Visit note: packing hall, end-of-line palletizing

The customer packs bottled goods in cartons, and two people stack them by hand all day. They want a palletizing robot arm with a carton clamp, standing on its own pedestal between a conveyor and two pallets. Other packers have asked for the same, so plan for 200 a year.

What it must do:
- Carry cartons of 25 kg, 380 to 480 mm long and up to 240 mm high, gripped at their ends without resetting between sizes.
- Set them down up to 1.4 m from the column's axis, from a pallet deck at 150 mm to a layer 1.2 m above the floor, always level, lengthwise or crosswise, within 1 mm.
- Cover 270° around the column.
- Place six cartons a minute over two shifts.
- Hold arm and carton if power or air fails.

What it must fit:
- The bolted foot has to stay within 600 by 750 mm, on concrete. Hanging supply lines may overhang it.
- The whole machine must weigh under 550 kg, the limit of the customer's lift truck.
- Supply is 400 V, 6 kW at most, and air at 0.6 MPa. The control cabinet stands apart and is not ours to design.
- The tool face must follow ISO 9409-1-80-6-M8, so that other grippers fit later.
- The hall is dry, 5 to 40 °C, with a lot of cardboard dust.

Cost: the works cost should stay under €10,000 without the cabinet. The customer compares us with two packers' wages, and a dearer machine won't sell.

Our side: we are a small-series machine builder. Tooling has to pay for itself within one year's 200 sets, and two fitters assemble each machine with a hall crane and hand tools.

# The design

**What the carton asks of the arm**

The carton is 25 kg. I allow about 40 kg more for clamp and wrist, so the arm's end carries 65 kg. Two shifts a day mean that holding must stay within the drives' rated torque, not their peak.

Height matters as much as reach. The jaw tips hang 682 mm below the wrist pivot, and the lowest layer and the top layer are 1,050 mm apart.

**Keeping the carton level without a motor for it**

A gantry would span the pallets and block the lift truck, so I take a jointed arm: swing, shoulder, elbow and tool turn. The hand could be levelled by a fifth drive at the wrist. That means another motor, reducer and servo channel, which the €10,000 aim argues against. Two parallelograms in series do it with two cast rods and a bell crank.

Both links are 750 mm. A parallelogram loses its grip when its sides fall in line. Over the whole range the closest they come is 22°, with the forearm 13° above level. The short side there is 244 mm, which leaves a lever of 244 × sin 22° = 91 mm. The rear rod's short side is 170 mm and comes within 30° with the arm 32° back, so its lever falls to 85 mm.

The rear rod is bowed by 72 mm. With the arm 80° forward, a straight rod 46 mm deep would pass 82 mm from the shoulder axis, inside the lower arm's 104 mm hub. The bow leaves about 15 mm.

**Where the elbow motor sits, and why nothing balances it**

The elbow drive could stay on the turret and work through a further rod. At the elbow it costs the shoulder about 16 kg × 9.81 × 0.74 m = 116 N·m, which the shoulder can afford, and it saves that linkage.

A counterweight loses on mass. Balancing half the holding torque from 0.5 m behind the shoulder takes about 139 kg, which lifts an estimated 430 kg machine to 569 kg, over the limit.

**Torque, axis by axis**

The rods take the hand's own moment, so its lever at the shoulder is that of the wrist pivot.

- Shoulder: 65 kg × 9.81 × 1.47 m = 940 N·m. With the links and the elbow drive, I estimate 1,360 N·m at full reach. A 9.55 N·m motor through 201:1 at 80% gives 1,535 N·m.
- Elbow: about 510 N·m needed, estimated the same way. The 5.7 N·m motor could give more through 145.6:1, so the reducer's 600 N·m is the limit.
- Swing: about 260 kg·m² at full reach. The peak of 1,780 N·m reaches 135°/s in about 0.35 s, so a quarter turn takes about 1 s empty, and longer with a carton, to spare the grip. The motor stands off the axis and drives a hollow reducer through a pinion, which leaves a 50 mm bore for the leads.
- Tool turn: 120 N·m against about 2.5 kg·m² gives full speed in 0.1 s.

All four reducers are cycloidal with their own main bearings, so they also form the joints. Every motor has a spring-applied brake.

**Iron near the column, aluminium far out**

The turret and base are cast iron. The lower arm is a ductile iron box with 7 mm walls and the cables inside. The shoulder's 4,000 N·m peak gives only about 33 MPa at its waist, so stiffness and castability set the wall.

The forearm is A356. In iron with the same walls it would gain about 21 kg at 1.03 m from the shoulder, adding some 212 N·m. That makes 1,572 N·m, more than the shoulder's rating.

At 200 sets a year, sand castings suit these shapes, because patterns are cheap and permanent moulds would not pay back. They ask for 1.5° draft, 3 mm of stock on fitting faces, and cores that can be supported and cleaned out. Plates are laser-cut, except the pedestal's two thick ones, which are plasma-cut, and pins and caps are turned from bar.

**How high to stand**

The pedestal is 800 mm high, which puts the shoulder at 1,220 mm. At 1.4 m out the jaw tips then rise to 1,370 mm. A pedestal 200 mm lower would stop at 1,170 mm and miss the top layer.

It is welded from 100 mm square tube between plates, the cheapest stiff column that needs no pattern. Only the top plate's two lands are milled, after welding. I estimate 1.9 kN·m of tipping at full reach, and 2.9 times that, 5.6 kN·m, when the shoulder pulls its 4,000 N·m peak instead of 1,360. The two anchors farthest from the tipping edge would alone carry 5,600 / (2 × 0.49 m) = 5.7 kN each. There are eight M16, whose rating in the customer's concrete must be checked before release.

**A clamp with one fixed end**

Two moving jaws would centre the carton but need a second guide and a linkage. One fixed jaw gives the carton a datum, and the other slides 200 mm on two profile rails. Between the rubber strips the opening runs from 332 to 532 mm.

A 40 mm cylinder closes by pulling, with 1,055 mm² × 0.6 MPa = 630 N. Two rubber faces at a friction of 0.6 hold 756 N, three times the carton's 245 N at rest. Swinging at full reach adds 1,780 / 260 × 1.79 = 12.3 m/s² sideways and, at full speed, 2.36² × 1.79 = 10.0 m/s² outward, so the load can grow to 465 N and the factor fall to 1.6. A hard lift or a braked descent is worse: shoulder and elbow can pull 4,000 / 1,360 = 2.9 times what holding takes, and about 245 × 2.9 = 710 N leaves the grip almost nothing. A thrown carton could hurt someone, so the controller keeps every move with a carton to 5 m/s² level and 3 m/s² up or down. The load then stays within 25 × √(5² + 12.8²) = 344 N, a factor of 2.2. Before release the friction must be measured on dusty cartons. If power fails or the stop circuit cuts the drives, the brakes alone stop the arm and may exceed these limits. How hard they stop it must be worked out from their torque before release, and if the grip can't stand that, the clamp needs a larger cylinder. Then it must be tested with a carton on the move. The double solenoid valve stays where it was when power fails, and pilot check valves trap the air.

The frame is two slotted profiles under a 10 mm deck. The slots let the fixed jaw be moved for another customer's cartons.

**Leads through turning joints**

Ten leads and one air hose rise through the swing axis as a loose bundle, clamped only at a clip in the base and a yoke on the turret, so the twist spreads over the length between. Two sleeves then follow the arm, with a loop at each joint. Power and encoder connectors differ in size, so neither hood fits the other's socket. Lip seals, a sealed crank bearing and screwed caps keep cardboard dust out of the joints, except at the rods: their 6004 bearings are listed without seals and lie open toward the lugs, so they must become 6004-2RS. The lower arm's cable windows stay open.

**Stops behind the software**

Polyurethane-faced stops meet just past the controller's limits: 2° at the swing, 1° at the shoulder and the raised forearm, and about 2° at the folded elbow. They are for a slow overrun. Stopping a crash at full speed is missed: a runaway arm could break them and hit someone. Before release the buffers' stroke and force, their mounts, and the rear rod's bearings that back the elbow's upper stop must be worked out for full speed, ½ × 260 × 2.36² = 724 J at the swing plus the motor's push.

**Putting it together and looking after it**

The pedestal is anchored first. Base, swing reducer and turret go on as one unit, then the shoulder reducer and lower arm, the bell crank, the forearm built on the bench, the rear rod, the wrist, the upper rod and the clamp. Dowels clock the joints that set the geometry, and 6 mm gauge holes give each axis its zero. The tool's gauge has two pins, the lower one 7 mm longer, because the flange's rim stands that far inside the housing's. The gear rooms have grease nipples and drain plugs. The encoder battery comes out with its own small lid at the back of the base.

**Check against the brief**

- 25 kg payload: met on holding torque, 89% of rated at the shoulder and 85% at the elbow, on estimated masses.
- 1.4 m reach: met, with 1.60 m at the 150 mm pallet deck and 1,370 mm of height at 1.4 m. The greatest reach is 1.79 m. At 1.4 m the arm can't lift a carton over a 240 mm neighbour in the top layer, so the far row goes first and cartons come in from the near side. On the deck itself, cartons can't be set nearer than about 0.74 m.
- Cartons 380 to 480 mm long: met, 332 to 532 mm.
- Cartons 240 mm high: met. The jaw ribs clear neighbouring cartons up to 272 mm.
- Level, lengthwise or crosswise: met. The outside conduit limits the tool to a half turn, which covers both directions but can't choose which end of a carton faces out.
- 270° of swing: met, 300°.
- Foot: met, 520 by 670 mm.
- Tool face: met. Bolt circle, 50 mm recess, dowel and 100 mm rim follow the standard. With a rim 8 mm wider, a gripper could centre only in the recess.
- Mass under 550 kg: about 430 kg estimated, to be weighed.
- Six cartons a minute, and placing within 1 mm: to be tested, with the carton moves slowed and the power capped.
- Two shifts a day: not shown. The life of reducers, rod bearings and twisting leads has to be worked out at that pace.
- Holding on power or air failure: to be tested, also with a carton on the move.
- 400 V: met. 6 kW: to be tested, since the motors add up to 7.35 kW and must not all work at full power together. The controller caps their joint draw at 5.5 kW, which leaves 0.5 kW for the brakes, the clamp and the cabinet.
- Dust and temperature: to be tested, with the rod bearings sealed.
- Two fitters with crane and hand tools: to be tried on the first machine, press fits included.
- €10,000: not costed. The rods in place of a fifth drive, the sand castings and the tube pedestal serve it. Nor is it shown that the tooling pays back within 200 sets; both sums need suppliers' prices before release.

Two weak spots remain. If the elbow pushes on its upper stop at its 1,500 N·m peak, the rear rod sees 1,500 / 0.085 = 17.6 kN, more than the 10 kN static rating of the two small bearings at each end. Within 5° of that stop the controller therefore limits the elbow to 600 N·m, which puts 600 / 0.085 = 7.1 kN on the rod. The jaw's grip also puts about 98 N·m of tilt on each carriage with a 240 mm carton, and more with a lower one, to be checked against the guide's rating. Two changes called for above aren't in the model yet: sealed rod bearings, and stops, mounts and rear rod bearings sized for full speed.

design.py (build123d, millimetres) builds the pieces and their assembly, and ends with product, the parts list, where each made piece names the folder of its shop programs. Its other words: bodies: what moves as one, the first standing still; joins: how the copies of a body hold; joints: a tree, each at 0 in the pose drawn; stops: copies that meet at the end of a range; loops: pins that close a linkage; couples: gears, screws, belts and cables; cables: drawn only; order: each copy with the way it comes from, and how far; show: about six seconds of the product at work; stands: false if it is held, hung or bolted down; mounted: what a wall, door or bench holds; yearly: how many are made in a year; spec: the ratings, loads, sizes and flows of such a product; drives: what moves each axis; tools: tool points with their payload; unit: two parts of one bought reducer or screw. Part 1 of 4:

FILE: design.py
"""Four-axis palletizing robot, 25 kg class, with a carton clamp, on a welded pedestal.

The links are drawn from the side: X along the link, Z along the joint axes toward the motors.
"""

import math
from collections import defaultdict, namedtuple
from functools import cache

from build123d import *


# ---------------------------------------------------------------- axes and pose
PEDESTAL_H = 800
SHOULDER_AT = (-170, 420)  # from axis 1 and the mounting face
LOWER_ARM, FOREARM = 750, 750
TOOL_X, FLANGE_Y = -150, -150  # axis 4 and the tool flange, from the wrist pivot
REAR_PIN, FRONT_PIN = (150, 80), (-200, 140)  # the short sides of the two parallelograms
LEAN, DROOP, TOOL_TURN, JAW_X = 18, 21, 8, 238
SWING_AHEAD, SWING_HALF, LEAN_BACK, LEAN_FORWARD, DROOP_UP = -90, 150, -32, 80, -13  # the controller's limits

# ---------------------------------------------------------------- foundry, fits and threads
DRAFT, STOCK, LEAD_IN, SHIM_T = 1.5, 3, 0.5, 0.5
PILOT_PLAY, REDUCER_PLAY = 0.02, 0.06  # come off the spigot or journal; the bores are H7, and a reducer stays within 0.03 of its motor's axis
DOWEL_D, DOWEL_L, BIG_DOWEL_D, BIG_DOWEL_L, DOWEL_PLAY = 8, 20, 12, 30, 0.03  # ISO 2338, pressed in half way
DIAMOND_LAND = {DOWEL_D: 1.6, BIG_DOWEL_D: 2.5}  # beside a reducer's pilot or a round dowel, a diamond pin only clocks the joint
DIAMOND_PRESS, DIAMOND_PLAY = 0.02, 0.01  # its shank is p6, its head g6
ZERO_PIN_D = 6  # each axis is mastered with a gauge pin, in a reamed hole on either side of its joint
PITCH = {3: 0.5, 4: 0.7, 5: 0.8, 6: 1, 8: 1.25, 10: 1.5, 12: 1.75, 16: 2}
TAP_DRILL = {3: 2.5, 4: 3.3, 5: 4.2, 6: 5, 8: 6.8, 10: 8.5, 12: 10.2, 16: 14}
CLEAR = {3: 3.4, 4: 4.5, 5: 5.5, 6: 6.6, 8: 9, 10: 11, 12: 13.5, 16: 17.5}
HEAD = {3: 5.5, 4: 7, 5: 8.5, 6: 10, 8: 13, 10: 16, 12: 18, 16: 24}  # ISO 4762
SOCKET = {3: 2.5, 4: 3, 5: 4, 6: 5, 8: 6, 10: 8, 12: 10, 16: 14}
COUNTERBORE = {3: 6.5, 4: 8, 5: 10, 6: 11, 8: 15, 10: 18, 12: 20, 16: 28}

# ---------------------------------------------------------------- pedestal
PED_X, PED_Y, PED_PLATE, TOP_PLATE_T = 400, 520, 20, 23
TOP_PLATE_STOCK, LAND_W = 2, 145  # two lands for the base's feet are milled after welding
TUBE, TUBE_WALL, TUBE_R = 100, 6, 8
LEG_H = PEDESTAL_H - PED_PLATE - TOP_PLATE_T
LEG_X, LEG_Y = (PED_X - TUBE) / 2, (PED_Y - TUBE) / 2
FOOT_CORNERS = [(260, 190, 40), (212, 276, 40), (125, 335, 40)]
GUSSET_W, GUSSET_H, GUSSET_T, GUSSET_IN = 50, 200, 8, 32
ANCHOR_SIDE, ANCHOR_END = (230, 65), (50, 302)

# ---------------------------------------------------------------- base (heights from its mounting face)
FLANGE_HALF, FLANGE_FRONT, FLANGE_BACK, FLANGE_T = 195, 222, -258, 25
BLOCK_HALF, BLOCK_H, BASE_WALL = 162, 97, 11
NECK_R, NECK_H = 158, 186
BOX_HALF, BOX_BACK, BOX_H = 129, -315, 136
DECK_UNDER, DECK_SEAT = 110, 128
WINDOW_W, WINDOW_H, PANEL_Z = 220, 100, 68
PANEL_W, PANEL_H, PANEL_T = 250, 128, 4
HARNESS_X, HARNESS_Z, HARNESS_T, HARNESS_HOLE, EARTH_AT = 100, 78, 3, 46, (80, -150, DECK_UNDER - 6)
BUNDLE_D, BUNDLE_CLIP_AT, BUNDLE_CLIP_REACH = 36, (20, -185), 30
STOP_HALF, STOP_Y, STOP_Z, BUFFER_D, BUFFER_L, PAD_L, STUD_L = 30, -186, 170, 30, 25, 10, 12
# places on the connector plate, from its middle
LID_AT, LID_W, LID_H = (-40, 31), 100, 42
AIR_AT, GLAND_AT = [(-48, -33), (-15, -33)], (17, -8)
# Heavy-duty connectors of two sizes, 10B and 16A, so that neither hood goes on the other's socket
Connector = namedtuple("Connector", "at flange fixing screw cut_out gland")
POWER, SIGNAL = Connector((90, 0), (43, 93), (32, 83), 4, (35, 65), 30), Connector((51, 0), (29.5, 96), (17.5, 86), 3, (24, 73), 22)
BOARD_AT, BOARD_W, BOARD_H, BOARD_T, STANDOFF_H = (-52, -5), 90, 32, 1.6, 10

# ---------------------------------------------------------------- bought drives
Motor = namedtuple("Motor", "side length spigot circle screw power_socket")
SHORT_MOTOR, LONG_MOTOR, TOOL_MOTOR = Motor(110, 155, 95, 130, 8, 23), Motor(120, 182, 95, 130, 8, 23), Motor(80, 125, 70, 90, 5, 12)
SHAFT_D, SHAFT_L, MOTOR_FLANGE_T, ENCODER_L, ENCODER_SOCKET = 19, 40, 12, 30, 16
KEY_W, KEY_L, KEY_AT, KEYWAY_TO = 6, 22, 27, 12.3  # DIN 6885 for a 19 shaft
HUB_D, HUB_FROM, HUB_SCREW_AT = 32, 12, 58  # input gears, from the motor's flange
SEAL_D, SEAL_W, SEAL_DEPTH, GREASE_R = 47, 7, 22, 67
# A reducer's lengths count from the face on which its case seats; circles are (diameter, count, thread)
Reducer = namedtuple("Reducer", "outside flange body nose tail carrier out case_circle out_circle dowel_r input ratio")
SWING_GEAR = Reducer(250, 20, 204, 8, 54, 176, 64, (232, 10, 10), (140, 9, 12), 70, 0, 36.75)  # size 100C
SHOULDER_GEAR = Reducer(238, 26, 194, 28, 54, 170, 62, (218, 16, 10), (120, 16, 10), 75, 120, 201)  # size 160N
ELBOW_GEAR = Reducer(183, 22, 146, 14, 42, 118, 48, (168, 16, 8), (88, 8, 10), 44, 95, 145.6)  # size 60N
TOOL_GEAR = Reducer(110, 25, 78, 10, 25, 70, 30, (98, 12, 5), (36, 8, 6), 27, 80, 67)
MODULE, PINION_TEETH, WHEEL_TEETH, BACKLASH = 2, 22, 78, 0.1
PINION_L, PINION_FACE, WHEEL_Y, WHEEL_FACE = 124, 18, 208, 14
PINION_BEARING, PINION_BEARING_AT, PINION_SEAT_Y = (35, 62, 14), 83, 253  # bearing 6007 behind the teeth takes their load off the motor's shaft
GUIDE_D, GUIDE_BORE, GUIDE_TOP = 58, 50, 268

# ---------------------------------------------------------------- turret (Y is the height over the mounting face)
RIM_R, TABLE_R, TURRET_Y, RIM_Y, TABLE_Y = 198, 186, 192, 210, 254
DOG_R, DOG_T, DOG_SCREW_Y = 186, 35, 22
DOG_ANGLE = 180 - SWING_HALF - 2  # its mitred ends meet the buffers squarely, 2 degrees past the limits
DOG_HALF = (DOG_R * math.sin(math.radians(DOG_ANGLE)) - (STOP_HALF - STOCK + BUFFER_L)) / math.cos(math.radians(DOG_ANGLE))
SWING_MOTOR_X, SWING_MOTOR_Y = MODULE * (PINION_TEETH + WHEEL_TEETH) / 2, 330
HUB_R, HUB_NEAR, HUB_FAR, HUB_BEVEL, MOTOR_BOSS_R = 125, 60, -26, 22, 76
SHOULDER_MOTOR_Z, SHOULDER_SEAT_Z = 90, 10
ANCHOR_AT = (SHOULDER_AT[0] + REAR_PIN[0], SHOULDER_AT[1] + REAR_PIN[1])
ANCHOR_ARM_NEAR, ANCHOR_BOSS_H = 24, 3  # the rear rod's arm reaches past the reducer's well, into the solid hub
UPRIGHT = [(-270, 400, 10), (-232, 262, 60), (-224, TURRET_Y - STOCK, 4), (-150, TURRET_Y - STOCK, 4), (-8, 236, 5), (-55, 268, 25), (-72, 420, 10)]  # its heel flares into the table
# The shoulder's stop block and the arm's two lugs meet through pads, one degree past the limits and well before the linkage closes
OVERRUN, PAD_R, PAD_Z, STOP_INNER, STOP_OUTER, STOP_FRONT, STOP_REAR = 1, 137, -63, 122, 156, 207, 248
STOP_RAMPS = [(-46, 152, 4), (-20, 153, 38), (0, 154, 40), (28, 153, 38)]  # (z, radius, degrees past each end): they lead the block's load past the well's thin rim
FRONT_LUG, REAR_LUG = STOP_FRONT - 90 - LEAN_FORWARD - OVERRUN, STOP_REAR - 90 - LEAN_BACK + OVERRUN
SWING_ZERO_R, SHOULDER_ZERO_R, ELBOW_ZERO_R, ELBOW_ZERO_ANGLE = 191, 134, 114, 135
YOKE_HALF, YOKE_POST_H, TURRET_CLIP_AT, TURRET_CLIP_TURN = 56, 30, (25, TABLE_Y - 3, -155), -70
WHEEL_BEARING, WHEEL_BEARING_Y = (70, 90, 10), 232  # bearing 61814 C3

# ---------------------------------------------------------------- arms: rows are (x, y0, y1, z0, z1)
LOWER_ROWS = [(-70, -100, 126, -205, -95), (20, -101, 117, -205, -95), (130, -88, 90, -205, -95), (260, -73, 72, -205, -95), (400, -70, 62, -205, -95), (530, -77, 54, -205, -95), (650, -87, 48, -205, -95), (760, -76, 56, -205, -95)]
LOWER_PARTING, LOWER_WALL, LOWER_EDGE = -135, 7, 11
LOWER_SIDE = [(-48, -80), (-52, LOWER_PARTING), (-48, -212, 50), (648, -212), (668, -141, 25), (748, -141), (750, -80)]  # (x, z)
LOWER_HUB_R, LOWER_HUB_Z, CUP_R, CUP_Z, LOWER_ROOT_Z = 104, -47, 76, -80, -101
HEAD_R, HEAD_NEAR, HEAD_FAR, HEAD_CUP_R, HEAD_CUP_Z = 84, -92, -145, 62, -102
OVAL_AT, OVAL_L, OVAL_W, COVER_T = (424, -2), 82, 42, 2
FORE_ROWS = [(80, -88, 68, -25, 72), (170, -91, 49, -25, 72), (330, -80, 28, -25, 67), (480, -64, 25, -27, 60), (580, -49, 33, -42, 60), (670, -39, 44, -62, 64), (755, -42, 46, -66, 66)]
FORE_PARTING, FORE_WALL, FORE_EDGE = 15, 8, 11
FORE_HUB = [(140, -81, 10), (10, -102, 70), (-102, -102, 100), (-102, 108, 50), (22, 103, 70), (140, 48, 10)]
FORE_HUB_R, FORE_HUB_NEAR, FORE_HUB_BACK, FORE_HUB_FAR = 99, 55, -21, -31
ELBOW_MOTOR_Z, ELBOW_SEAT_Z = 75, 10
FORK_R, FORK_OUT, FORK_IN, FORK_ROOT = 51, 70, 40, 688
FORE_OVAL_AT, FORE_OVAL_Z = (280, -24), -26
# The elbow's stop has two pads: rising, one meets the bell crank; folding, the other meets the lower arm
ELBOW_STOP_AT, ELBOW_STOP_AF, ELBOW_STOP_L, ELBOW_STOP_CIRCLE, ELBOW_PAD_ANGLE = (176, 13), 50, 108, 28, 120
CLIPS_AT, CLIP_TURNS, LOWER_CLIP_AT = [(122, -62), (215, 6), (400, -38)], (72, -5, -5), (100, -18)
GREY_D, BLACK_D, GREY_IN_CLIP, BLACK_IN_CLIP = 24, 17, (30, 14), (16, 30)  # the two sleeves up the arm: beside a clip's screw, and over its foot

# ---------------------------------------------------------------- levelling linkage
ROD_Z, EYE_D, EYE_W, SHANK_T = -47, 64, 28, 22
REAR_ROD_W, REAR_ROD_BOW, UPPER_ROD_W, POCKET_DEPTH = 46, 72, 38, 6
UPPER_POCKETS, UPPER_POCKET_L, UPPER_POCKET_PITCH = 4, 140, 165
CRANK_NEAR, LUG_T, CRANK_R, LUG_R = -64, 25, 92, 30
CRANK_BEARING, CRANK_BEARING_Z = (120, 150, 16), -84  # crossed roller RB 12016
CRANK_SHOULDER_D, CRANK_RELIEF = 127, 1.5  # the arm's shoulder bears on the inner ring only
PIN_D, ROD_BEARING, ROD_SPACER_L, PIN_THREAD, PIN_THREAD_L = 20, (20, 42, 12), 6, (16, 1.5), 22  # bearing 6004
PIN_L = 2 * ROD_BEARING[2] + ROD_SPACER_L + LUG_T - 1
PIN_HEAD_T, PIN_SOCKET, CAP_T = 4, 8, 6

# ---------------------------------------------------------------- wrist (Y is the height over its pivot)
WRIST_R, WRIST_TOP, WRIST_NECK_R, TOOL_SEAT_Y, TOOL_MOTOR_Y = 64, 45, 56, -93, -30
WRIST_LUG_R, WRIST_LUG_HALF = 37, 38
WRIST_RIM_T, WRIST_GROOVE_R, WRIST_GROOVE_W = 13, 44, 9
WRIST_BEARING, WRIST_SPACER_L = (30, 55, 17), 10  # taper roller 32006
WRIST_HEAD_D, WRIST_HEAD_T, WRIST_END_CIRCLE = 38, 4, 16  # the shaft's head and its end washer clamp cones, spacers and lug
TOOL_FLANGE_D, ISO_CIRCLE, ISO_RECESS = 100, 80, 50  # ISO 9409-1-80-6-M8
ADAPTER_H, ADAPTER_FOOT_D, ADAPTER_FOOT_T = 40, 176, 10
BRACKET_Z, BRACKET_T, CONDUIT_BLOCK = 84, 6, (60, 20, 28)
CONDUIT_PLATE_AT, CONDUIT_PLATE_TILT, CONDUIT_PLATE, CONDUIT_D = (-148, 130), -12, (78, 112), 36

# ---------------------------------------------------------------- clamp (z from the top of its deck)
DECK_L, DECK_W, DECK_T = 884, 256, 10
BEAM_L, BEAM_W, BEAM_H, BEAM_Y = 860, 40, 80, 100
SLOT_W, SLOT_LIP, SLOT_ROOM, SLOT_DEPTH = 8.2, 4, 20, 12.5  # slot 8
BEAM_UNDER, END_T = -DECK_T - BEAM_H, 6
RAIL_FROM, RAIL_L, RAIL_PITCH, RAIL_W, RAIL_H, GUIDE_H = 100, 300, 60, 20, 17.5, 30  # profile rail, size 20
SLIDE_FROM, SLIDE_TO, SLIDE_W, SLIDE_T, CARRIAGE_X = -5, 90, 248, 10, 50
SLIDE_UNDER = BEAM_UNDER - GUIDE_H - SLIDE_T
JAW_W, JAW_H, JAW_T, NOTCH_W, NOTCH_H = 150, 362, 10, 70, 40
STRIP_W, STRIP_H, STRIP_T, STRIP_TOP = 38, 250, 3, 88
RIB_W, RIB_H, RIB_T, RIBS_Y = 78, 90, 12, (58, 0, -58)
JAW_SHUT, STROKE, FIXED_JAW_X = 100, 200, 238
CYLINDER_Y, CYLINDER_Z, CYLINDER_FRONT, CYLINDER_L, CYLINDER_SIDE, CYLINDER_BOLTS = 36, -50, 124, 305, 54, 38  # ISO 15552, bore 40
ROD_JOINT_X, ROD_JOINT_L, MOUNT_T = 60, 42, 12
DRIVE_LUG_LEG, DRIVE_LUG_T, DRIVE_LUG_W, DRIVE_LUG_SCREWS = 101.6, 19.05, 30, [(x, y) for x in (38, 80) for y in (9, -9)]  # angle 4 x 4 x 3/4 inch
BRIDGE_L, BRIDGE_T, BLOCK_X, BLOCK_L = 180, 6, 63, 54
DUCT_FROM, DUCT_L, DUCT_W, DUCT_Y = -305, 425, 30, -105
DUCT_H, BULKHEAD_D = 32, 12.5
GAUGE_AT, GAUGE_Z, POST_AT, CHAIN_BRACKET_X = (-402, -130), 52, (-340, -100), 172
ANGLE_T, GAUGE_BEND_R, GAUGE_BRACKET_W, GAUGE_FOOT, CHAIN_BRACKET = 3, 4, 60, 42, (40, 30, 84)

X, Y, Z = Vector(1, 0, 0), Vector(0, 1, 0), Vector(0, 0, 1)
CUT = Mode.SUBTRACT


# ================================================================ machined features
# at: points on the face; out: the way the face looks. The programs are written from the same records.
Holes = namedtuple("Holes", "name at out d depth thread sink cone reamed", defaults=(0, None, 0, False))
Seat = namedtuple("Seat", "name at out steps")  # steps: (diameter, depth), from the mouth in
Facing = namedtuple("Facing", "name at out size inside stock", defaults=(0, STOCK + 1))  # size: a diameter, or two sides


def polar(r, angle, about=(0, 0)):
    return about[0] + r * math.cos(math.radians(angle)), about[1] + r * math.sin(math.radians(angle))


def beside(r, angle, left, about=(0, 0)):
    """A point r out along a ray, and so far to its left."""
    return polar(left, angle + 90, polar(r, angle, about))


def on(at, out):
    across = Y if abs(out.X) > 0.5 else X
    return Plane(Vector(at), x_dir=across - out * across.dot(out), z_dir=out)


def ring(at, out, d, count):
    """A bolt circle that straddles the centre line."""
    return [on(at, out).from_local_coords(polar(d / 2, (k + 0.5) * 360 / count)) for k in range(count)]


def four(x, y):
    return [(x, y), (-x, y), (-x, -y), (x, -y)]


def level(points, z):
    return [Vector(x, y, z) for x, y in points]


def tapped(name, at, out, d, thread, depth=None):
    return Holes(name, [Vector(p) for p in at], out, d, depth or thread + 3 * PITCH[d], thread)


def plain(name, at, out, d, depth, reamed=False):
    return Holes(name, [Vector(p) for p in at], out, d, depth, reamed=reamed)


def clear(name, at, out, d, depth, sink=0, countersunk=False):
    return Holes(name, [Vector(p) for p in at], out, CLEAR[d], depth, 0, (COUNTERBORE[d], sink) if sink else None, round(2.24 * d, 1) if countersunk else 0)


def dowel_seats(name, at, out, d=DOWEL_D, length=DOWEL_L):
    return plain(name, at, out, d, length / 2, reamed=True)


def dowel_holes(name, at, out, d=DOWEL_D, length=DOWEL_L):
    return plain(name, at, out, d + DOWEL_PLAY, length / 2 + 2, reamed=True)


def zero_hole(axis, at, out, depth=12):
    return plain(f"{axis} zero", [at], out, ZERO_PIN_D, depth, reamed=True)


def pad_stud(name, at, facing, tilt=0):
    """For a stop pad on a side face that looks toward the angle given, and leans by tilt toward +Z."""
    level_part, rise = polar(1, tilt)
    return tapped(name, [at], Vector(*polar(level_part, facing), rise), 8, STUD_L + 1)


def reducer_seat(name, at, g, seat):
    """The well for a reducer's flange, then its pilot."""
    return Seat(name, Vector(at), -Z, [(g.outside + 1, seat - at[2]), (g.body, seat + g.nose + 1 + STOCK - at[2])])


def motor_seat(motor, at, out, through):
    return [
        Seat("motor spigot and seal seat", Vector(at), out, [(motor.spigot, 6), (SEAL_D, SEAL_DEPTH), (HUB_D + 6, through)]),
        tapped("motor screws", ring(at, out, motor.circle, 4), out, motor.screw, 2 * motor.screw),
    ]


def grease_ports(x, y, z, depth):
    return tapped("grease ports", [(x, y + s * GREASE_R, z) for s in (1, -1)], Z, 6, 10, depth)


def named(*features):
    return {f.name: f for f in features}


# ================================================================ modelling helpers
def outline(corners):
    """A face through corners (x, y), or (x, y, radius) where they are rounded."""
    points, ends, edges = [Vector(c[0], c[1]) for c in corners], [], []
    for k, (corner, p) in enumerate(zip(corners, points)):
        a, b = (points[k - 1] - p).normalized(), (points[(k + 1) % len(points)] - p).normalized()
        r, half = (corner[2] if len(corner) > 2 else 0), math.radians(a.get_angle(b)) / 2
        ends.append((p + a * (r / math.tan(half)), p + (a + b).normalized() * (r / math.sin(half) - r), p + b * (r / math.tan(half))) if r else (p, None, p))
    for k, (start, middle, end) in enumerate(ends):
        if middle is not None:
            edges.append(Edge.make_three_point_arc(start, middle, end))
        if (end - ends[(k + 1) % len(ends)][0]).length > 1e-6:
            edges.append(Edge.make_line(end, ends[(k + 1) % len(ends)][0]))
    face = Face(Wire(edges))
    return face if face.normal_at().Z > 0 else outline(corners[::-1])


def oblong(x0, x1, y0, y1, r=0):
    return outline([(x0, y0, r), (x1, y0, r), (x1, y1, r), (x0, y1, r)])


def centred(w, h, r=0, at=(0, 0)):
    return oblong(at[0] - w / 2, at[0] + w / 2, at[1] - h / 2, at[1] + h / 2, r)


def disc(d, at=(0, 0)):
    return Face(Wire.make_circle(d / 2, Plane((at[0], at[1], 0))))


def hexagon(across):
    return outline([polar(across / math.sqrt(3), 60 * k) for k in range(6)])


def lever(a, ra, b, rb):
    """Two circles and their tangents."""
    way, spread = math.degrees(math.atan2(b[1] - a[1], b[0] - a[0])), math.degrees(math.acos((ra - rb) / math.dist(a, b)))
    p = [polar(ra, way + spread, a), polar(ra, way + 180, a), polar(ra, way - spread, a), polar(rb, way - spread, b), polar(rb, way, b), polar(rb, way + spread, b)]
    return Face(Wire([Edge.make_three_point_arc(*p[:3]), Edge.make_line(p[2], p[3]), Edge.make_three_point_arc(*p[3:]), Edge.make_line(p[5], p[0])]))


def gear(teeth):
    """Involute teeth of 20 degrees, one centred on +X."""
    pitch_r, edges = MODULE * teeth / 2, []
    base, root, tip = pitch_r * math.cos(math.radians(20)), pitch_r - 1.25 * MODULE, pitch_r + MODULE
    involute = lambda r: math.tan(math.acos(min(base / r, 1))) - math.acos(min(base / r, 1))
    half = lambda r: math.degrees((math.pi * MODULE / 2 - BACKLASH) / (2 * pitch_r) + involute(pitch_r) - involute(r))
    foot = max(base, root)
    for a in (k * 360 / teeth for k in range(teeth)):
        for side in (-1, 1):
            edges.append(Edge.make_three_point_arc(*(polar(r, a + side * half(r)) for r in (foot, pitch_r, tip))))
            if foot > root:
                edges.append(Edge.make_line(polar(root, a + side * half(foot)), polar(foot, a + side * half(foot))))
        edges += [Edge.make_line(polar(tip, a - half(tip)), polar(tip, a + half(tip))), Edge.make_line(polar(root, a + half(foot)), polar(root, a + 360 / teeth - half(foot)))]
    return Face(Wire(edges))


def prism(face, z0, z1, plane=Plane.XY, mode=Mode.ADD):
    extrude(plane.offset(z0).location * face, z1 - z0, dir=plane.z_dir, mode=mode)


def turned(profile, plane=Plane.XY, mode=Mode.ADD):
    """Revolves (radius, z) corners about the plane's normal."""
    revolve(plane.location * Plane.XZ.location * outline(profile), Axis(plane.origin, plane.z_dir), mode=mode)


def drafted(face, z0, z1, edge=0, plane=Plane.XY, mode=Mode.ADD):
    """A cast prism that narrows from z0 toward z1, where its edge is rounded."""
    with BuildPart(mode=Mode.PRIVATE) as boss:
        extrude(face, abs(z1 - z0), taper=DRAFT)
        if edge:
            fillet(boss.faces().sort_by(Axis.Z)[-1].edges(), edge)
    add(plane.offset(z0).location * (boss.part if z1 > z0 else boss.part.mirror(Plane.XY)), mode=mode)


def parted(face, z0, parting, z1, edge=0):
    """A cast prism that narrows both ways from the parting."""
    with BuildPart(mode=Mode.PRIVATE) as both:
        drafted(face, parting, z0, edge)
        drafted(face, parting, z1, edge)
    add(both.part)


def blend(builder, r):
    """Rounds the inside corner round the boss that was added last."""
    fillet(builder.edges(Select.NEW), r)


def lean(height):
    return abs(height) * math.tan(math.radians(DRAFT))


def barrel(at, r, z0, parting, z1, edge=2):
    """A round cast boss across the parting."""
    turned([(0, z0), (r - lean(z0 - parting), z0, edge), (r, parting), (r - lean(z1 - parting), z1, edge), (0, z1)], Plane((*at, 0)))


def box_sections(rows, parting, edge, wall=0):
    """Cross-sections of a cast box beam, drafted both ways from the parting; with a wall, those of the room inside."""
    faces = []
    for x, y0, y1, z0, z1 in rows:
        y0, y1, z0, z1, r = y0 + wall, y1 - wall, z0 + wall, z1 - wall, max(edge - wall, 5)
        a, b = lean(z0 - parting), lean(z1 - parting)
        faces.append(Plane.YZ.offset(x).location * outline([(y0 + a, z0, r), (y1 - a, z0, r), (y1, parting), (y1 - b, z1, r), (y0 + b, z1, r), (y0, parting)]))
    return faces


def drive_well(g, mouth, seat, motor_face):
    """The cored way through a hub, from the reducer's well to the motor's spigot."""
    well, pilot, spigot = g.outside / 2 - STOCK, g.body / 2 - STOCK, SHORT_MOTOR.spigot / 2 - STOCK
    shaft, seal, floor, step = HUB_D / 2, SEAL_D / 2 - STOCK, seat + g.nose + 1, motor_face - SEAL_DEPTH + STOCK
    with BuildPart() as part:
        turned([(0, mouth - 35), (well - 1, mouth - 35), (well + 1, mouth), (well - 1, seat - STOCK, 4), (pilot, seat - STOCK), (pilot - 1, floor, 4), (shaft, floor), (shaft, step), (seal, step, 2),
                (seal, motor_face - STOCK), (spigot, motor_face - STOCK, 3), (spigot, motor_face + STOCK), (spigot - 2, motor_face + 25), (0, motor_face + 25)])
    return part.part


def cutter(feature):
    """The half section that a feature takes away, (radius, height over its face)."""
    if isinstance(feature, Facing):
        return [(feature.inside / 2, 0), (feature.size / 2, 0), (feature.size / 2, feature.stock), (feature.inside / 2, feature.stock)]
    if isinstance(feature, Seat):
        steps, mouth = feature.steps, LEAD_IN
    else:
        steps = [feature.sink] if feature.sink else []
        steps += [(feature.d, feature.thread or feature.depth)]
        steps += [(TAP_DRILL[feature.d], feature.depth)] if 0 < feature.thread < feature.depth else []
        mouth = max(feature.cone - feature.d, 0) / 2
    profile, top = [(0, 0)] + ([(steps[0][0] / 2 + mouth, 0)] if mouth else []), mouth
    for d, depth in steps:
        profile, top = profile + [(d / 2, -top), (d / 2, -depth)], depth
    return profile + [(0, -top)]


def machine(features):
    for feature in features.values():
        if isinstance(feature, Holes):
            tool = Solid.revolve(Plane.XZ.location * outline(cutter(feature)), 360, Axis.Z)
            add([on(p, feature.out).location * tool for p in feature.at], mode=CUT)
        elif isinstance(feature, Facing) and isinstance(feature.size, tuple):
            prism(centred(*feature.size), 0, feature.stock, on(feature.at, feature.out), CUT)
        else:
            turned(cutter(feature), on(feature.at, feature.out), CUT)


# ================================================================ base
BASE_BOLTS = [(s * x, y) for s in (1, -1) for x, y in ((172, -160), (172, -235), (100, 196))]
BASE_DOWELS = [(172, -198), (-160, 196)]
LIFTING_BOSS_AT, LIFTING_BOSS_Z = (52, -249), BOX_H + 21
PANEL_SCREWS = [(x, y) for x in (-118, 118) for y in (-57, 0, 57)] + [(x, y) for x in (-40, 40) for y in (-58, 58)]
BASE = named(
    Facing("mounting face", Vector(0, (FLANGE_FRONT + BOX_BACK) / 2, 0), -Z, (2 * FLANGE_HALF + 8, FLANGE_FRONT - BOX_BACK + 24)),
    Seat("reducer seat", Vector(0, 0, DECK_SEAT + 5), Z, [(SWING_GEAR.carrier, 5), (GUIDE_D, DECK_SEAT + 5 - DECK_UNDER + 3)]),
    dowel_holes("reducer dowel", [(SWING_GEAR.dowel_r, 0, DECK_SEAT)], Z),
    dowel_holes("pedestal dowels", level(BASE_DOWELS, 0), -Z, BIG_DOWEL_D, BIG_DOWEL_L),
    zero_hole("swing", (*polar(SWING_ZERO_R, SWING_AHEAD), NECK_H - 1), Z),
    tapped("lifting eye", level([LIFTING_BOSS_AT], LIFTING_BOSS_Z), Z, 10, 18),
    Holes("outer earth screw", [Vector(-BOX_HALF, -280, 35)], -X, 6, BASE_WALL + 1, BASE_WALL + 1, (18, 3)),
    Facing("guide tube shoulder", Vector(0, 0, DECK_UNDER), -Z, 76),
    clear("reducer screws", ring((0, 0, DECK_UNDER - 3), -Z, *SWING_GEAR.out_circle[:2]), -Z, 12, 24, sink=3),
    Holes("harness plate screws", [Vector(s * HARNESS_X, 0, HARNESS_Z - 4) for s in (1, -1)], -Z, 6, 19, 16, (25, 4)),
    Holes("earth screw", [Vector(EARTH_AT) - 3 * Z], -Z, 6, 18, 15, (18, 3)),
    clear("holding-down screws", level(BASE_BOLTS, FLANGE_T + 1), Z, 16, FLANGE_T + 1, sink=3),
    tapped("connector plate screws", [(x, BOX_BACK, PANEL_Z + y) for x, y in PANEL_SCREWS], -Y, 5, 9),
    *(Holes(f"{side} buffer", [Vector(s * (STOP_HALF + 1), STOP_Y, STOP_Z)], s * X, 8, 22, 18, (BUFFER_D + 4, STOCK + 1)) for side, s in (("right", 1), ("left", -1))),
)


def base_block(inset):
    half = BLOCK_HALF - inset
    return outline([(half, half, 8), (-half, half, 8), (-half, -100 + inset / 2, 20), (-100 + inset / 2, -half, 20), (100 - inset / 2, -half, 20), (half, -100 + inset / 2, 20)])


@cache
def base_skin():
    with BuildPart() as part:
        drafted(oblong(-FLANGE_HALF, FLANGE_HALF, FLANGE_BACK, FLANGE_FRONT, 12), -STOCK, FLANGE_T, 3)
        drafted(base_block(0), -STOCK, BLOCK_H, 4)
        blend(part, 5)
        drafted(oblong(-BOX_HALF, BOX_HALF, BOX_BACK - 6, -100, 8), -STOCK, BOX_H, 3)
        blend(part, 5)
        turned([(0, 0), (NECK_R, 0), (NECK_R - lean(NECK_H), NECK_H, 3), (0, NECK_H)])
        for s in (1, -1):  # buttresses beside the connector box
            loft([Pos(0, 0, z) * centred(w, l, 6, (s * 125, y)) for z, w, l, y in ((FLANGE_T - 5, 56, 130, -160), (118, 24, 50, -135))])
            blend(part, 2)
        drafted(oblong(-STOP_HALF, STOP_HALF, STOP_Y - 20, -148, 5), BOX_H - 5, NECK_H - 1, 3)  # swing stop
        drafted(centred(113, 26, 8, LIFTING_BOSS_AT), BOX_H - 5, LIFTING_BOSS_Z, 6)
        blend(part, 5)
        turned([(0, DECK_SEAT + 5), (NECK_R - 17, DECK_SEAT + 5, 5), (NECK_R - 15, NECK_H + 1), (0, NECK_H + 1)], mode=CUT)
    return part.part


@cache
def base_room():
    with BuildPart() as part:
        drafted(base_block(BASE_WALL), -10, BLOCK_H - BASE_WALL, 4)
        drafted(oblong(-BOX_HALF + BASE_WALL, BOX_HALF - BASE_WALL, BOX_BACK + 16, -165, 10), -10, BOX_H - BASE_WALL, 5)
        prism(oblong(-BOX_HALF, BOX_HALF, BOX_BACK, FLANGE_BACK + 12), -10, BASE_WALL - STOCK, mode=CUT)  # floor where the box stands over the pedestal's edge
        drafted(oblong(-105, 105, -200, -60, 10), -10, DECK_UNDER - 8, 5)
        turned([(0, -10), (NECK_R - 12, -10), (NECK_R - 15, DECK_UNDER - 2, 6), (0, DECK_UNDER - 2)])
        prism(centred(WINDOW_W, WINDOW_H, 10, (0, PANEL_Z)), -BOX_BACK - 30, -BOX_BACK + 12, Plane.XZ)
        prism(outline([(-125, -10), (135, -10), (130, 7, 4), (-120, 7, 4)]), -FLANGE_HALF - 5, FLANGE_HALF + 5, Plane.YZ)  # relief between the feet
        prism(oblong(-BOX_HALF - 3, BOX_HALF + 3, BOX_BACK - 12, BOX_BACK), -10, BOX_H + 3)  # seat of the connector plate
        for s in (1, -1):  # posts for the harness plate
            drafted(disc(23, (s * HARNESS_X, 0)), DECK_UNDER, HARNESS_Z - STOCK, mode=CUT)
        for s in (1, -1):  # room for the fixture's clamps
            prism(centred(12, 240, 4, (s * FLANGE_HALF, 5)), -10, FLANGE_T + 3)
    return part.part


@cache
def make_base():
    with BuildPart() as part:
        add(base_skin())
        add(base_room(), mode=CUT)
        machine(BASE)
    return part.part


# ================================================================ turret
ANCHOR_Z, ANCHOR_NEAR = ROD_Z + EYE_W / 2 + 3, ANCHOR_ARM_NEAR + ANCHOR_BOSS_H
TURRET = named(
    Facing("swing reducer face", Vector(0, TURRET_Y, 0), -Y, SWING_GEAR.outside + 40),
    Facing("dog seat", Vector(-DOG_R, TURRET_Y, 0), -Y, 112, stock=2 * STOCK + 1),
    Seat("swing reducer pilot", Vector(0, TURRET_Y, 0), -Y, [(SWING_GEAR.body, 13)]),
    Seat("centre gear bearing and seal seat", Vector(0, WHEEL_BEARING_Y - 2, 0), -Y, [(WHEEL_BEARING[1] - 0.02, 12), (84, 13.5), (72, 22), (GUIDE_D + 4, 30)]),
    tapped("swing reducer screws", ring((0, TURRET_Y, 0), -Y, *SWING_GEAR.case_circle[:2]), -Y, 10, 18),
    tapped("dog screws", [(-DOG_R, TURRET_Y, s * DOG_SCREW_Y) for s in (1, -1)], -Y, 10, 22),
    dowel_seats("dog dowel", [(-DOG_R, TURRET_Y, 0)], -Y, BIG_DOWEL_D, BIG_DOWEL_L),
    zero_hole("swing", (SWING_ZERO_R, TURRET_Y - STOCK, 0), -Y, 30),
    Facing("swing motor face", Vector(SWING_MOTOR_X, SWING_MOTOR_Y, 0), Y, (128, 128, 10), stock=5),
    Seat("swing motor spigot", Vector(SWING_MOTOR_X, SWING_MOTOR_Y, 0), Y, [(SHORT_MOTOR.spigot, 6)]),
    Seat("pinion bearing seat", Vector(SWING_MOTOR_X, PINION_SEAT_Y, 0), Y, [(PINION_BEARING[1], 24)]),
    tapped("swing motor screws", ring((SWING_MOTOR_X, SWING_MOTOR_Y, 0), Y, SHORT_MOTOR.circle, 4), Y, 8, 15),
    Facing("shoulder motor face", Vector(*SHOULDER_AT, SHOULDER_MOTOR_Z), Z, 2 * MOTOR_BOSS_R + 4),
    *motor_seat(LONG_MOTOR, (*SHOULDER_AT, SHOULDER_MOTOR_Z), Z, 52),
    grease_ports(*SHOULDER_AT, SHOULDER_MOTOR_Z, 52),
    Holes("lifting eye", [Vector(*polar(110, 157.5, SHOULDER_AT), HUB_NEAR)], Z, 8, 34, 30, (15, 14)),
    Seat("anchor nut recess", Vector(*ANCHOR_AT, ANCHOR_NEAR), Z, [(40, ANCHOR_NEAR - ANCHOR_Z - LUG_T)]),
    Facing("anchor face", Vector(*ANCHOR_AT, ANCHOR_Z), -Z, 78),
    Seat("anchor pin bore", Vector(*ANCHOR_AT, ANCHOR_Z), -Z, [(PIN_D, LUG_T + 1)]),
    reducer_seat("shoulder reducer seat", (*SHOULDER_AT, HUB_FAR), SHOULDER_GEAR, SHOULDER_SEAT_Z),
    tapped("shoulder reducer screws", ring((*SHOULDER_AT, SHOULDER_SEAT_Z), -Z, *SHOULDER_GEAR.case_circle[:2]), -Z, 10, 21),
    zero_hole("shoulder", (*polar(SHOULDER_ZERO_R, 90, SHOULDER_AT), HUB_FAR + 3), -Z, -HUB_FAR),
    pad_stud("front pad", (*beside(PAD_R, STOP_FRONT, PAD_L, SHOULDER_AT), PAD_Z), STOP_FRONT - 90, -DRAFT),
    Holes("swing grease ports", [Vector(30, TABLE_Y + 3, s * 72) for s in (1, -1)], Y, 6, 29, 15, (14, 4)),
    Holes("yoke screws", [Vector(0, TABLE_Y + 3, s * YOKE_HALF) for s in (1, -1)], Y, 6, 21, 18, (14, 4)),
    Facing("clip seat", Vector(TURRET_CLIP_AT) + Vector(15, 0, -5), Y, 56, stock=6),
    tapped("clip screw", [TURRET_CLIP_AT], Y, 6, 10),
)


def stop_ramps():
    front, rear, root = STOP_FRONT + 6, STOP_REAR - 2, HUB_R - 4
    with BuildPart() as part:
        loft([Pos(*SHOULDER_AT, z) * outline([(*polar(*corner), 4) for corner in ((root, front - past), (r, front), (r, rear), (root, rear + past))]) for z, r, past in STOP_RAMPS], ruled=True)
        drafted(disc(2 * STOP_INNER + 2, SHOULDER_AT), PAD_Z, HUB_FAR, mode=CUT)
    return part.part


@cache
def turret_skin():
    under = TURRET_Y - STOCK
    with BuildPart() as part:
        turned([(0, under), (RIM_R, under), (RIM_R, RIM_Y, 4), (TABLE_R, RIM_Y + 8, 4), (TABLE_R, TABLE_Y + 9), (0, TABLE_Y + 9)], on((0, 0, 0), Y))
        prism(outline([(TABLE_Y + 3, 0), (TABLE_Y - 2, RIM_R), (TABLE_Y + 20, RIM_R), (TABLE_Y + 20, -RIM_R), (TABLE_Y - 2, -RIM_R)]), -RIM_R, RIM_R, Plane.YZ, CUT)  # the table falls away from the parting
        parted(outline(UPRIGHT), -17, 0, 52, 2)
        turned([(0, HUB_FAR), (HUB_R - lean(HUB_FAR), HUB_FAR, 2), (HUB_R, 0), (HUB_R - 1, HUB_NEAR - HUB_BEVEL, 20), (HUB_R - 1 - HUB_BEVEL, HUB_NEAR, 10), (0, HUB_NEAR)], Plane((*SHOULDER_AT, 0)))
        blend(part, 3)
        drafted(oblong(-DOG_R - 22, -160, under, RIM_Y + 16, 5), 0, -54, 2)  # foot over the dog
        drafted(oblong(-203, -60, RIM_Y + 4, TABLE_Y + 5, 8), 0, 124, 4)  # ledge under the ribs
        blend(part, 2)
        for x in (-192, -78):  # ribs from the hub down to the ledge
            loft([Pos(0, 0, z) * oblong(x - w, x + w, TABLE_Y - 10, y, 5) for z, w, y in ((40, 11, 332), (119, 8, TABLE_Y + 6))])
        for z in (72, 104):  # brackets under the ledge
            drafted(outline([(-160 + z / 4, RIM_Y - 8, 2), (-160 + z / 4, TABLE_Y, 2), (-226 + z / 6, TABLE_Y, 4), (-226 + z / 6, TABLE_Y - 12, 4), (-212 + z / 3, RIM_Y - 8, 4)]), 30, z, 1.5)
        drafted(disc(2 * MOTOR_BOSS_R, SHOULDER_AT), HUB_NEAR - 2, SHOULDER_MOTOR_Z + STOCK, 2)
        blend(part, 3)
        parted(lever(polar(70, 20, SHOULDER_AT), 58, ANCHOR_AT, 34), -14, 0, ANCHOR_ARM_NEAR, 4)  # arm for the rear rod
        blend(part, 5)
        barrel(ANCHOR_AT, 36, ANCHOR_Z - STOCK, 0, ANCHOR_NEAR)
        blend(part, 2)
        front, middle, rear = (STOP_FRONT, PAD_L - lean(PAD_Z)), ((STOP_FRONT + STOP_REAR) / 2, PAD_L / 2), (STOP_REAR, lean(PAD_Z))
        corners = [(STOP_INNER, *front, 5), (STOP_OUTER, *front, 5), (STOP_OUTER, *rear, 5), (STOP_INNER, *rear, 5), (STOP_INNER + 5, *middle, 100)]
        parted(outline([(*beside(r, a, left, SHOULDER_AT), corner) for r, a, left, corner in corners]), PAD_Z - BUFFER_D / 2 - 2, 0, 30, 2)  # stop block
        add(stop_ramps())
        parted(lever(polar(HUB_R - 12, 90, SHOULDER_AT), 16, polar(SHOULDER_ZERO_R, 90, SHOULDER_AT), 8), HUB_FAR + 3, 0, 3, 2)  # ear for the gauge pin
        turned([(0, TABLE_Y - 8), (58, TABLE_Y - 8), (52, TABLE_Y + 10, 12), (52, 290, 20), (55, SWING_MOTOR_Y - 8), (0, SWING_MOTOR_Y - 8)], on((SWING_MOTOR_X, 0, 0), Y))
        blend(part, 5)
        parted(Pos(SWING_MOTOR_X, SWING_MOTOR_Y) * outline([(60, 4, 4), (-60, 4, 4), (-60, -14, 6), (60, -14, 6)]), -58, 0, 58, 2)
        for x, s in four(45, 1):  # ribs under the seat's corners lie along the draw
            loft([Pos(SWING_MOTOR_X + x, SWING_MOTOR_Y, s * z) * oblong(-w, w, y, -6, 3) for z, w, y in ((0, 9.5, -72), (55, 8, -20))])
    return part.part


@cache
def turret_room():  # gear room, lightening ring, the pinion's shaft and the hollow of the upright
    under = TURRET_Y - STOCK
    with BuildPart() as part:
        turned([(0, under - 10), (172, under - 10), (170, 240, 8), (140, 240, 8), (137, under), (99, under), (97, WHEEL_BEARING_Y - 2, 5), (GUIDE_D / 2 - 1, WHEEL_BEARING_Y - 2), (GUIDE_D / 2 - 1, TABLE_Y + 30), (0, TABLE_Y + 32)], on((0, 0, 0), Y))
        turned([(0, WHEEL_Y - 5), (28, WHEEL_Y - 5, 1), (28, PINION_SEAT_Y), (40, PINION_SEAT_Y, 4), (41, SWING_MOTOR_Y + 10), (0, SWING_MOTOR_Y + 10)], on((SWING_MOTOR_X, 0, 0), Y))
        parted(outline([(-167, 220, 5), (-139, 220, 5), (-139, 248, 5), (-80, 248, 10), (-84, 290, 10), (-216, 290, 10), (-208, 248, 10), (-167, 248, 5)]), -3, 0, 38, 3)
    return part.part


def shoulder_well():
    return Pos(*SHOULDER_AT) * drive_well(SHOULDER_GEAR, HUB_FAR, SHOULDER_SEAT_Z, SHOULDER_MOTOR_Z)


@cache
def make_turret():
    with BuildPart() as part:
        add(turret_skin())
        add([turret_room(), shoulder_well()], mode=CUT)
        machine(TURRET)
    return part.part


# ================================================================ lower arm
SHOULDER_OUT_Z, ELBOW_OUT_Z = SHOULDER_SEAT_Z - SHOULDER_GEAR.out, ELBOW_SEAT_Z - ELBOW_GEAR.out
JOURNAL_Z, OVAL_Z = CRANK_BEARING_Z + 12, -92
OVAL_SCREWS = [(s * (OVAL_L / 2 - 7), 0) for s in (1, -1)]
HEAD_COVER_CIRCLE, LOWER_FAR, ZERO_LUG_Z = 147, LOWER_ROWS[0][3], HUB_FAR - 3
LOWER = named(
    Facing("hub face", Vector(0, 0, LOWER_HUB_Z), Z, 2 * LOWER_HUB_R + 4),
    Seat("shoulder reducer pilot", Vector(0, 0, LOWER_HUB_Z), Z, [(SHOULDER_GEAR.carrier, LOWER_HUB_Z - SHOULDER_OUT_Z)]),
    dowel_holes("reducer dowel", [(SHOULDER_GEAR.dowel_r, 0, SHOULDER_OUT_Z)], Z),
    dowel_seats("spacer dowel", [(LOWER_ARM + ELBOW_GEAR.dowel_r, 0, JOURNAL_Z)], Z),
    zero_hole("shoulder", (SHOULDER_ZERO_R, 0, ZERO_LUG_Z), Z),
    pad_stud("rear pad", (*beside(PAD_R, REAR_LUG, PAD_L), PAD_Z), REAR_LUG - 90, DRAFT),
    Facing("journal end", Vector(LOWER_ARM, 0, JOURNAL_Z), Z, 140),
    Facing("crank bearing journal", Vector(LOWER_ARM, 0, CRANK_BEARING_Z), Z, 160, CRANK_BEARING[0] - PILOT_PLAY, JOURNAL_Z - CRANK_BEARING_Z),
    Facing("relief for the outer ring", Vector(LOWER_ARM, 0, CRANK_BEARING_Z - CRANK_RELIEF), Z, 2 * HEAD_R, CRANK_SHOULDER_D, CRANK_RELIEF),
    Facing("oval cover pad", Vector(*OVAL_AT, OVAL_Z), Z, OVAL_L + 16),
    tapped("oval cover screws", [(OVAL_AT[0] + x, OVAL_AT[1], OVAL_Z) for x, _ in OVAL_SCREWS], Z, 4, 11, 11),
    Facing("head cover face", Vector(LOWER_ARM, 0, HEAD_FAR), -Z, 2 * HEAD_R + 2, stock=9),
    clear("shoulder screws", ring((0, 0, CUP_Z - 1), -Z, *SHOULDER_GEAR.out_circle[:2]), -Z, 10, 30, sink=6),
    clear("elbow screws", ring((LOWER_ARM, 0, HEAD_CUP_Z - 1), -Z, *ELBOW_GEAR.out_circle[:2]), -Z, 10, 32, sink=3),
    tapped("head cover screws", ring((LOWER_ARM, 0, HEAD_FAR), -Z, HEAD_COVER_CIRCLE, 6), -Z, 4, 10),
    Holes("earth screw", [Vector(0, 0, CUP_Z - 1)], -Z, 6, 18, 15, (18, 3)),
    clear("lower clip screw", level([LOWER_CLIP_AT], LOWER_FAR), -Z, 6, LOWER_WALL),
    tapped("upper clip screw", level([OVAL_AT], LOWER_FAR), -Z, 6, LOWER_WALL, LOWER_WALL),
    plain("lifting hole", [(32, 118, -168)], Y, 22, 20),
)


@cache
def lower_arm_skin():
    with BuildPart() as part:
        loft(box_sections(LOWER_ROWS, LOWER_PARTING, LOWER_EDGE))
        prism(outline(LOWER_SIDE), -150, 150, Plane.XZ, Mode.INTERSECT)
        drafted(disc(2 * LOWER_HUB_R), LOWER_ROOT_Z, LOWER_HUB_Z + STOCK, 2)
        blend(part, 2)
        barrel((LOWER_ARM, 0), HEAD_R, HEAD_FAR - STOCK, LOWER_PARTING, HEAD_NEAR)
        drafted(disc(CRANK_BEARING[0] + 11, (LOWER_ARM, 0)), HEAD_NEAR - 2, JOURNAL_Z + STOCK, 2)
        blend(part, 3)
        for angle, s, pad, root in ((FRONT_LUG, -1, 0, LOWER_ROOT_Z - 7), (REAR_LUG, 1, PAD_L, LOWER_ROOT_Z)):  # stop lugs
            face, tip = pad - lean(PAD_Z - root), PAD_R + BUFFER_D / 2
            drafted(outline([(*beside(r, angle, s * (face + t)), 4) for r, t in ((85, 0), (tip, 0), (tip - 2, 22), (78, 58))]), root, LOWER_HUB_Z - 1, 2)
        drafted(oblong(SHOULDER_ZERO_R - 13, SHOULDER_ZERO_R + 11, -25, 19, 6), LOWER_ROOT_Z, ZERO_LUG_Z, 2)  # lug for the gauge pin
        drafted(centred(OVAL_L + 12, OVAL_W + 12, OVAL_W / 2 + 5, OVAL_AT), -97, OVAL_Z + STOCK, 1)
        blend(part, 2)
    return part.part


@cache
def lower_arm_room():  # the cable way, the cup over the shoulder screws and the windows
    with BuildPart() as part:
        loft(box_sections(LOWER_ROWS, LOWER_PARTING, LOWER_EDGE, LOWER_WALL))
        prism(oblong(-65, 640, -150, 150), -220, -80, mode=Mode.INTERSECT)
        drafted(disc(2 * CUP_R + 3), -110, CUP_Z, 8)
        drafted(outline([(-64, -74, 5), (74, -74, 72), (74, 74, 72), (-64, 74, 5)]), -150, -225)
        drafted(oblong(590, 690, -50, 26, 16), -154, -225)
        drafted(centred(OVAL_L - 28, OVAL_W - 14, 12, OVAL_AT), -110, -75)
    return part.part


def head_cup():  # over the elbow screws
    with BuildPart() as part:
        turned([(0, HEAD_CUP_Z), (HEAD_CUP_R, HEAD_CUP_Z, 6), (HEAD_CUP_R + 2, HEAD_FAR - 5), (0, HEAD_FAR - 5)], Plane((LOWER_ARM, 0, 0)))
    return part.part


@cache
def make_lower_arm():
    with BuildPart() as part:
        add(lower_arm_skin())
        add([lower_arm_room(), head_cup()], mode=CUT)
        machine(LOWER)
    return part.part


# ================================================================ forearm
WRIST_CAP_D, WRIST_CAP_CIRCLE = 86, 72

FORE = named(
    Facing("elbow motor face", Vector(0, 0, ELBOW_MOTOR_Z), Z, 2 * MOTOR_BOSS_R + 4),
    *motor_seat(SHORT_MOTOR, (0, 0, ELBOW_MOTOR_Z), Z, 51),
    grease_ports(0, 0, ELBOW_MOTOR_Z, 42),
    *(Facing(f"clip boss {k + 1}", Vector(*at, ELBOW_MOTOR_Z), Z, 26) for k, at in enumerate(CLIPS_AT)),
    tapped("clip screws", level(CLIPS_AT, ELBOW_MOTOR_Z), Z, 6, 10, 25),
    reducer_seat("elbow reducer seat", (0, 0, FORE_HUB_FAR), ELBOW_GEAR, ELBOW_SEAT_Z),
    tapped("elbow reducer screws", ring((0, 0, ELBOW_SEAT_Z), -Z, *ELBOW_GEAR.case_circle[:2]), -Z, 8, 20),
    zero_hole("elbow", (*polar(ELBOW_ZERO_R, ELBOW_ZERO_ANGLE), FORE_HUB_BACK), -Z),
    Facing("stop seat", Vector(*ELBOW_STOP_AT, FORE_OVAL_Z), -Z, ELBOW_STOP_AF + 28),
    tapped("stop screws", ring((*ELBOW_STOP_AT, FORE_OVAL_Z), -Z, ELBOW_STOP_CIRCLE, 3), -Z, 10, 24),
    Facing("oval cover pad", Vector(*FORE_OVAL_AT, FORE_OVAL_Z), -Z, OVAL_L + 16),
    tapped("oval cover screws", [(FORE_OVAL_AT[0] + x, FORE_OVAL_AT[1], FORE_OVAL_Z) for x, _ in OVAL_SCREWS], -Z, 4, 10, 10),
    *(f for side, s in (("near", 1), ("far", -1)) for f in (
        Facing(f"{side} cheek", Vector(FOREARM, 0, s * FORK_OUT), s * Z, 2 * FORK_R + 2),
        Seat(f"{side} wrist bearing seat", Vector(FOREARM, 0, s * FORK_OUT), s * Z, [(WRIST_BEARING[1], FORK_OUT - FORK_IN + 1)]),
        tapped(f"{side} cap screws", ring((FOREARM, 0, s * FORK_OUT), s * Z, WRIST_CAP_CIRCLE, 6), s * Z, 4, 10),
    )),
)


@cache
def forearm_skin():
    with BuildPart() as part:
        loft(box_sections(FORE_ROWS, FORE_PARTING, FORE_EDGE))
        prism(outline([(94, -90), (88, FORE_PARTING), (100, 90), (FOREARM, 90), (FOREARM, -90)]), -120, 120, Plane.XZ, Mode.INTERSECT)
        parted(outline(FORE_HUB), FORE_HUB_BACK, FORE_PARTING, FORE_HUB_NEAR, 3)
        drafted(disc(2 * FORE_HUB_R), FORE_PARTING, FORE_HUB_FAR, 3)
        drafted(disc(2 * MOTOR_BOSS_R), FORE_HUB_NEAR - 2, ELBOW_MOTOR_Z + STOCK, 2)
        blend(part, 5)
        barrel((FOREARM, 0), FORK_R, -FORK_OUT - STOCK, FORE_PARTING, FORK_OUT + STOCK)
        for x0, x1, y0, y1, z in ((115, 187, -38, 6, 76), (195, 264, -54, -12, 74)):  # pads for the user's valves
            drafted(oblong(x0, x1, y0, y1, 7), 66, z, 2)
            blend(part, 2)
        for at in CLIPS_AT:
            drafted(disc(20, at), 66 - at[0] // 45, ELBOW_MOTOR_Z + STOCK, 1)
            blend(part, 3)
        drafted(centred(OVAL_L + 12, OVAL_W + 12, OVAL_W / 2 + 5, FORE_OVAL_AT), -20, FORE_OVAL_Z - STOCK, 1)
        blend(part, 2)
        drafted(disc(ELBOW_STOP_AF + 12, ELBOW_STOP_AT), -12, FORE_OVAL_Z - STOCK, 1)
    return part.part


@cache
def forearm_room():  # but for the gap of the fork
    with BuildPart() as part:
        loft(box_sections(FORE_ROWS, FORE_PARTING, FORE_EDGE, FORE_WALL))
        prism(oblong(108, FORK_ROOT - 12, -120, 120), -90, 90, mode=Mode.INTERSECT)
        drafted(oblong(90, ELBOW_STOP_AT[0] + 32, ELBOW_STOP_AT[1] - 32, 90, 20), -25, 8, 4, mode=CUT)  # thick wall under the stop
        prism(oblong(FORK_ROOT, FOREARM + 70, -FORK_IN, FORK_IN, 8), -65, 65, Plane.XZ)
        prism(centred(36, 50, 14), FORK_ROOT - 25, FORK_ROOT + 5, Plane.YZ)
        drafted(centred(OVAL_L - 28, OVAL_W - 14, 12, FORE_OVAL_AT), -5, -45)
    return part.part


def elbow_well():
    well = drive_well(ELBOW_GEAR, FORE_HUB_FAR, ELBOW_SEAT_Z, ELBOW_MOTOR_Z)
    with BuildPart() as part:
        add(well)
        drafted(centred(14, 2 * GREASE_R + 10, 5), ELBOW_SEAT_Z + 13, ELBOW_SEAT_Z + 27, 2)  # channel to the grease ports
    return part.part


@cache
def make_forearm():
    with BuildPart() as part:
        add(forearm_skin())
        add([forearm_room(), elbow_well()], mode=CUT)
        machine(FORE)
    return part.part


# ================================================================ bell crank and rods
CRANK_FAR, RETAINER_CIRCLE = CRANK_NEAR - LUG_T, 167
CRANK_PARTING = CRANK_NEAR - LUG_T / 2
CRANK_ZERO_AT = polar(ELBOW_ZERO_R, ELBOW_ZERO_ANGLE + 180)  # in line with the forearm's hole when that is level
CRANK = named(
    *(Facing(f"{name}, {side} face", Vector(*at, z), s * Z, 2 * r + 2, inside) for side, s, z in (("near", 1, CRANK_NEAR), ("far", -1, CRANK_FAR))
      for name, at, r, inside in (("ring", (0, 0), CRANK_R, 126), ("rear lug", REAR_PIN, LUG_R, 0), ("front lug", FRONT_PIN, LUG_R, 0))),
    Seat("bearing seat", Vector(0, 0, CRANK_NEAR), Z, [(CRANK_BEARING[1], CRANK_NEAR - CRANK_BEARING_Z), (CRANK_BEARING[1] - 8, LUG_T + 1)]),
    *(Seat(f"{name} pin bore", Vector(*at, CRANK_NEAR), Z, [(PIN_D, LUG_T + 1)]) for name, at in (("rear", REAR_PIN), ("front", FRONT_PIN))),
    tapped("retainer screws", ring((0, 0, CRANK_NEAR), Z, RETAINER_CIRCLE, 8), Z, 5, 12),
    zero_hole("elbow", (*CRANK_ZERO_AT, CRANK_NEAR - 3), Z, LUG_T - 6),
)


@cache
def bell_crank_skin():
    with BuildPart() as part:
        barrel((0, 0), CRANK_R, CRANK_FAR - STOCK, CRANK_PARTING, CRANK_NEAR + STOCK)
        for pin in (REAR_PIN, FRONT_PIN):
            parted(lever((0, 0), 62, pin, 22), CRANK_FAR + 3, CRANK_PARTING, CRANK_NEAR - 3, 4)
            blend(part, 3)
            barrel(pin, LUG_R, CRANK_FAR - STOCK, CRANK_PARTING, CRANK_NEAR + STOCK)
            blend(part, 3)
        parted(lever((0, 0), 48, CRANK_ZERO_AT, 11), CRANK_FAR + 3, CRANK_PARTING, CRANK_NEAR - 3, 3)  # lug for the gauge pin
        blend(part, 3)
        pad_face = Rot(0, 0, 180 + DROOP_UP - OVERRUN) * Pos(*ELBOW_STOP_AT) * Rot(0, 0, -ELBOW_PAD_ANGLE) * Pos(ELBOW_STOP_AF / 2 + PAD_L, 0)
        parted(pad_face * oblong(0, 22, -20, 20, 4), CRANK_FAR + 1, CRANK_PARTING, CRANK_NEAR - 1, 2)  # anvil for the elbow's stop
        turned([(0, CRANK_FAR - 5), (68, CRANK_FAR - 5), (67, CRANK_PARTING), (69, CRANK_NEAR + 5), (0, CRANK_NEAR + 5)], mode=CUT)
    return part.part


@cache
def make_bell_crank():
    with BuildPart() as part:
        add(bell_crank_skin())
        machine(CRANK)
    return part.part


ROD_CAP_CIRCLE = 52


def rod_eye(name, x, s):
    """s: the side on which the eye takes its bearings and its cap."""
    mouth, back = Vector(x, 0, s * EYE_W / 2), Vector(x, 0, -s * EYE_W / 2)
    return [
        Facing(f"{name} eye, cap face", mouth, s * Z, EYE_D + 2),
        Facing(f"{name} eye, back face", back, -s * Z, EYE_D + 2),
        Seat(f"{name} bearing seat", mouth, s * Z, [(ROD_BEARING[1], 2 * ROD_BEARING[2] + 1)]),
        Seat(f"{name} eye, way for the spacer", back, -s * Z, [(ROD_BEARING[1] - 6, 4)]),
        tapped(f"{name} cap screws", ring(mouth, s * Z, ROD_CAP_CIRCLE, 6), s * Z, 3, 8),
    ]


REAR_ROD = named(*rod_eye("lower", 0, -1), *rod_eye("upper", LOWER_ARM, 1))
UPPER_ROD = named(*rod_eye("rear", 0, 1), *rod_eye("front", FOREARM, 1))


def rod_eyes(builder, length):
    for x in (0, length):
        barrel((x, 0), EYE_D / 2, -EYE_W / 2 - STOCK, 0, EYE_W / 2 + STOCK)
        blend(builder, 3)
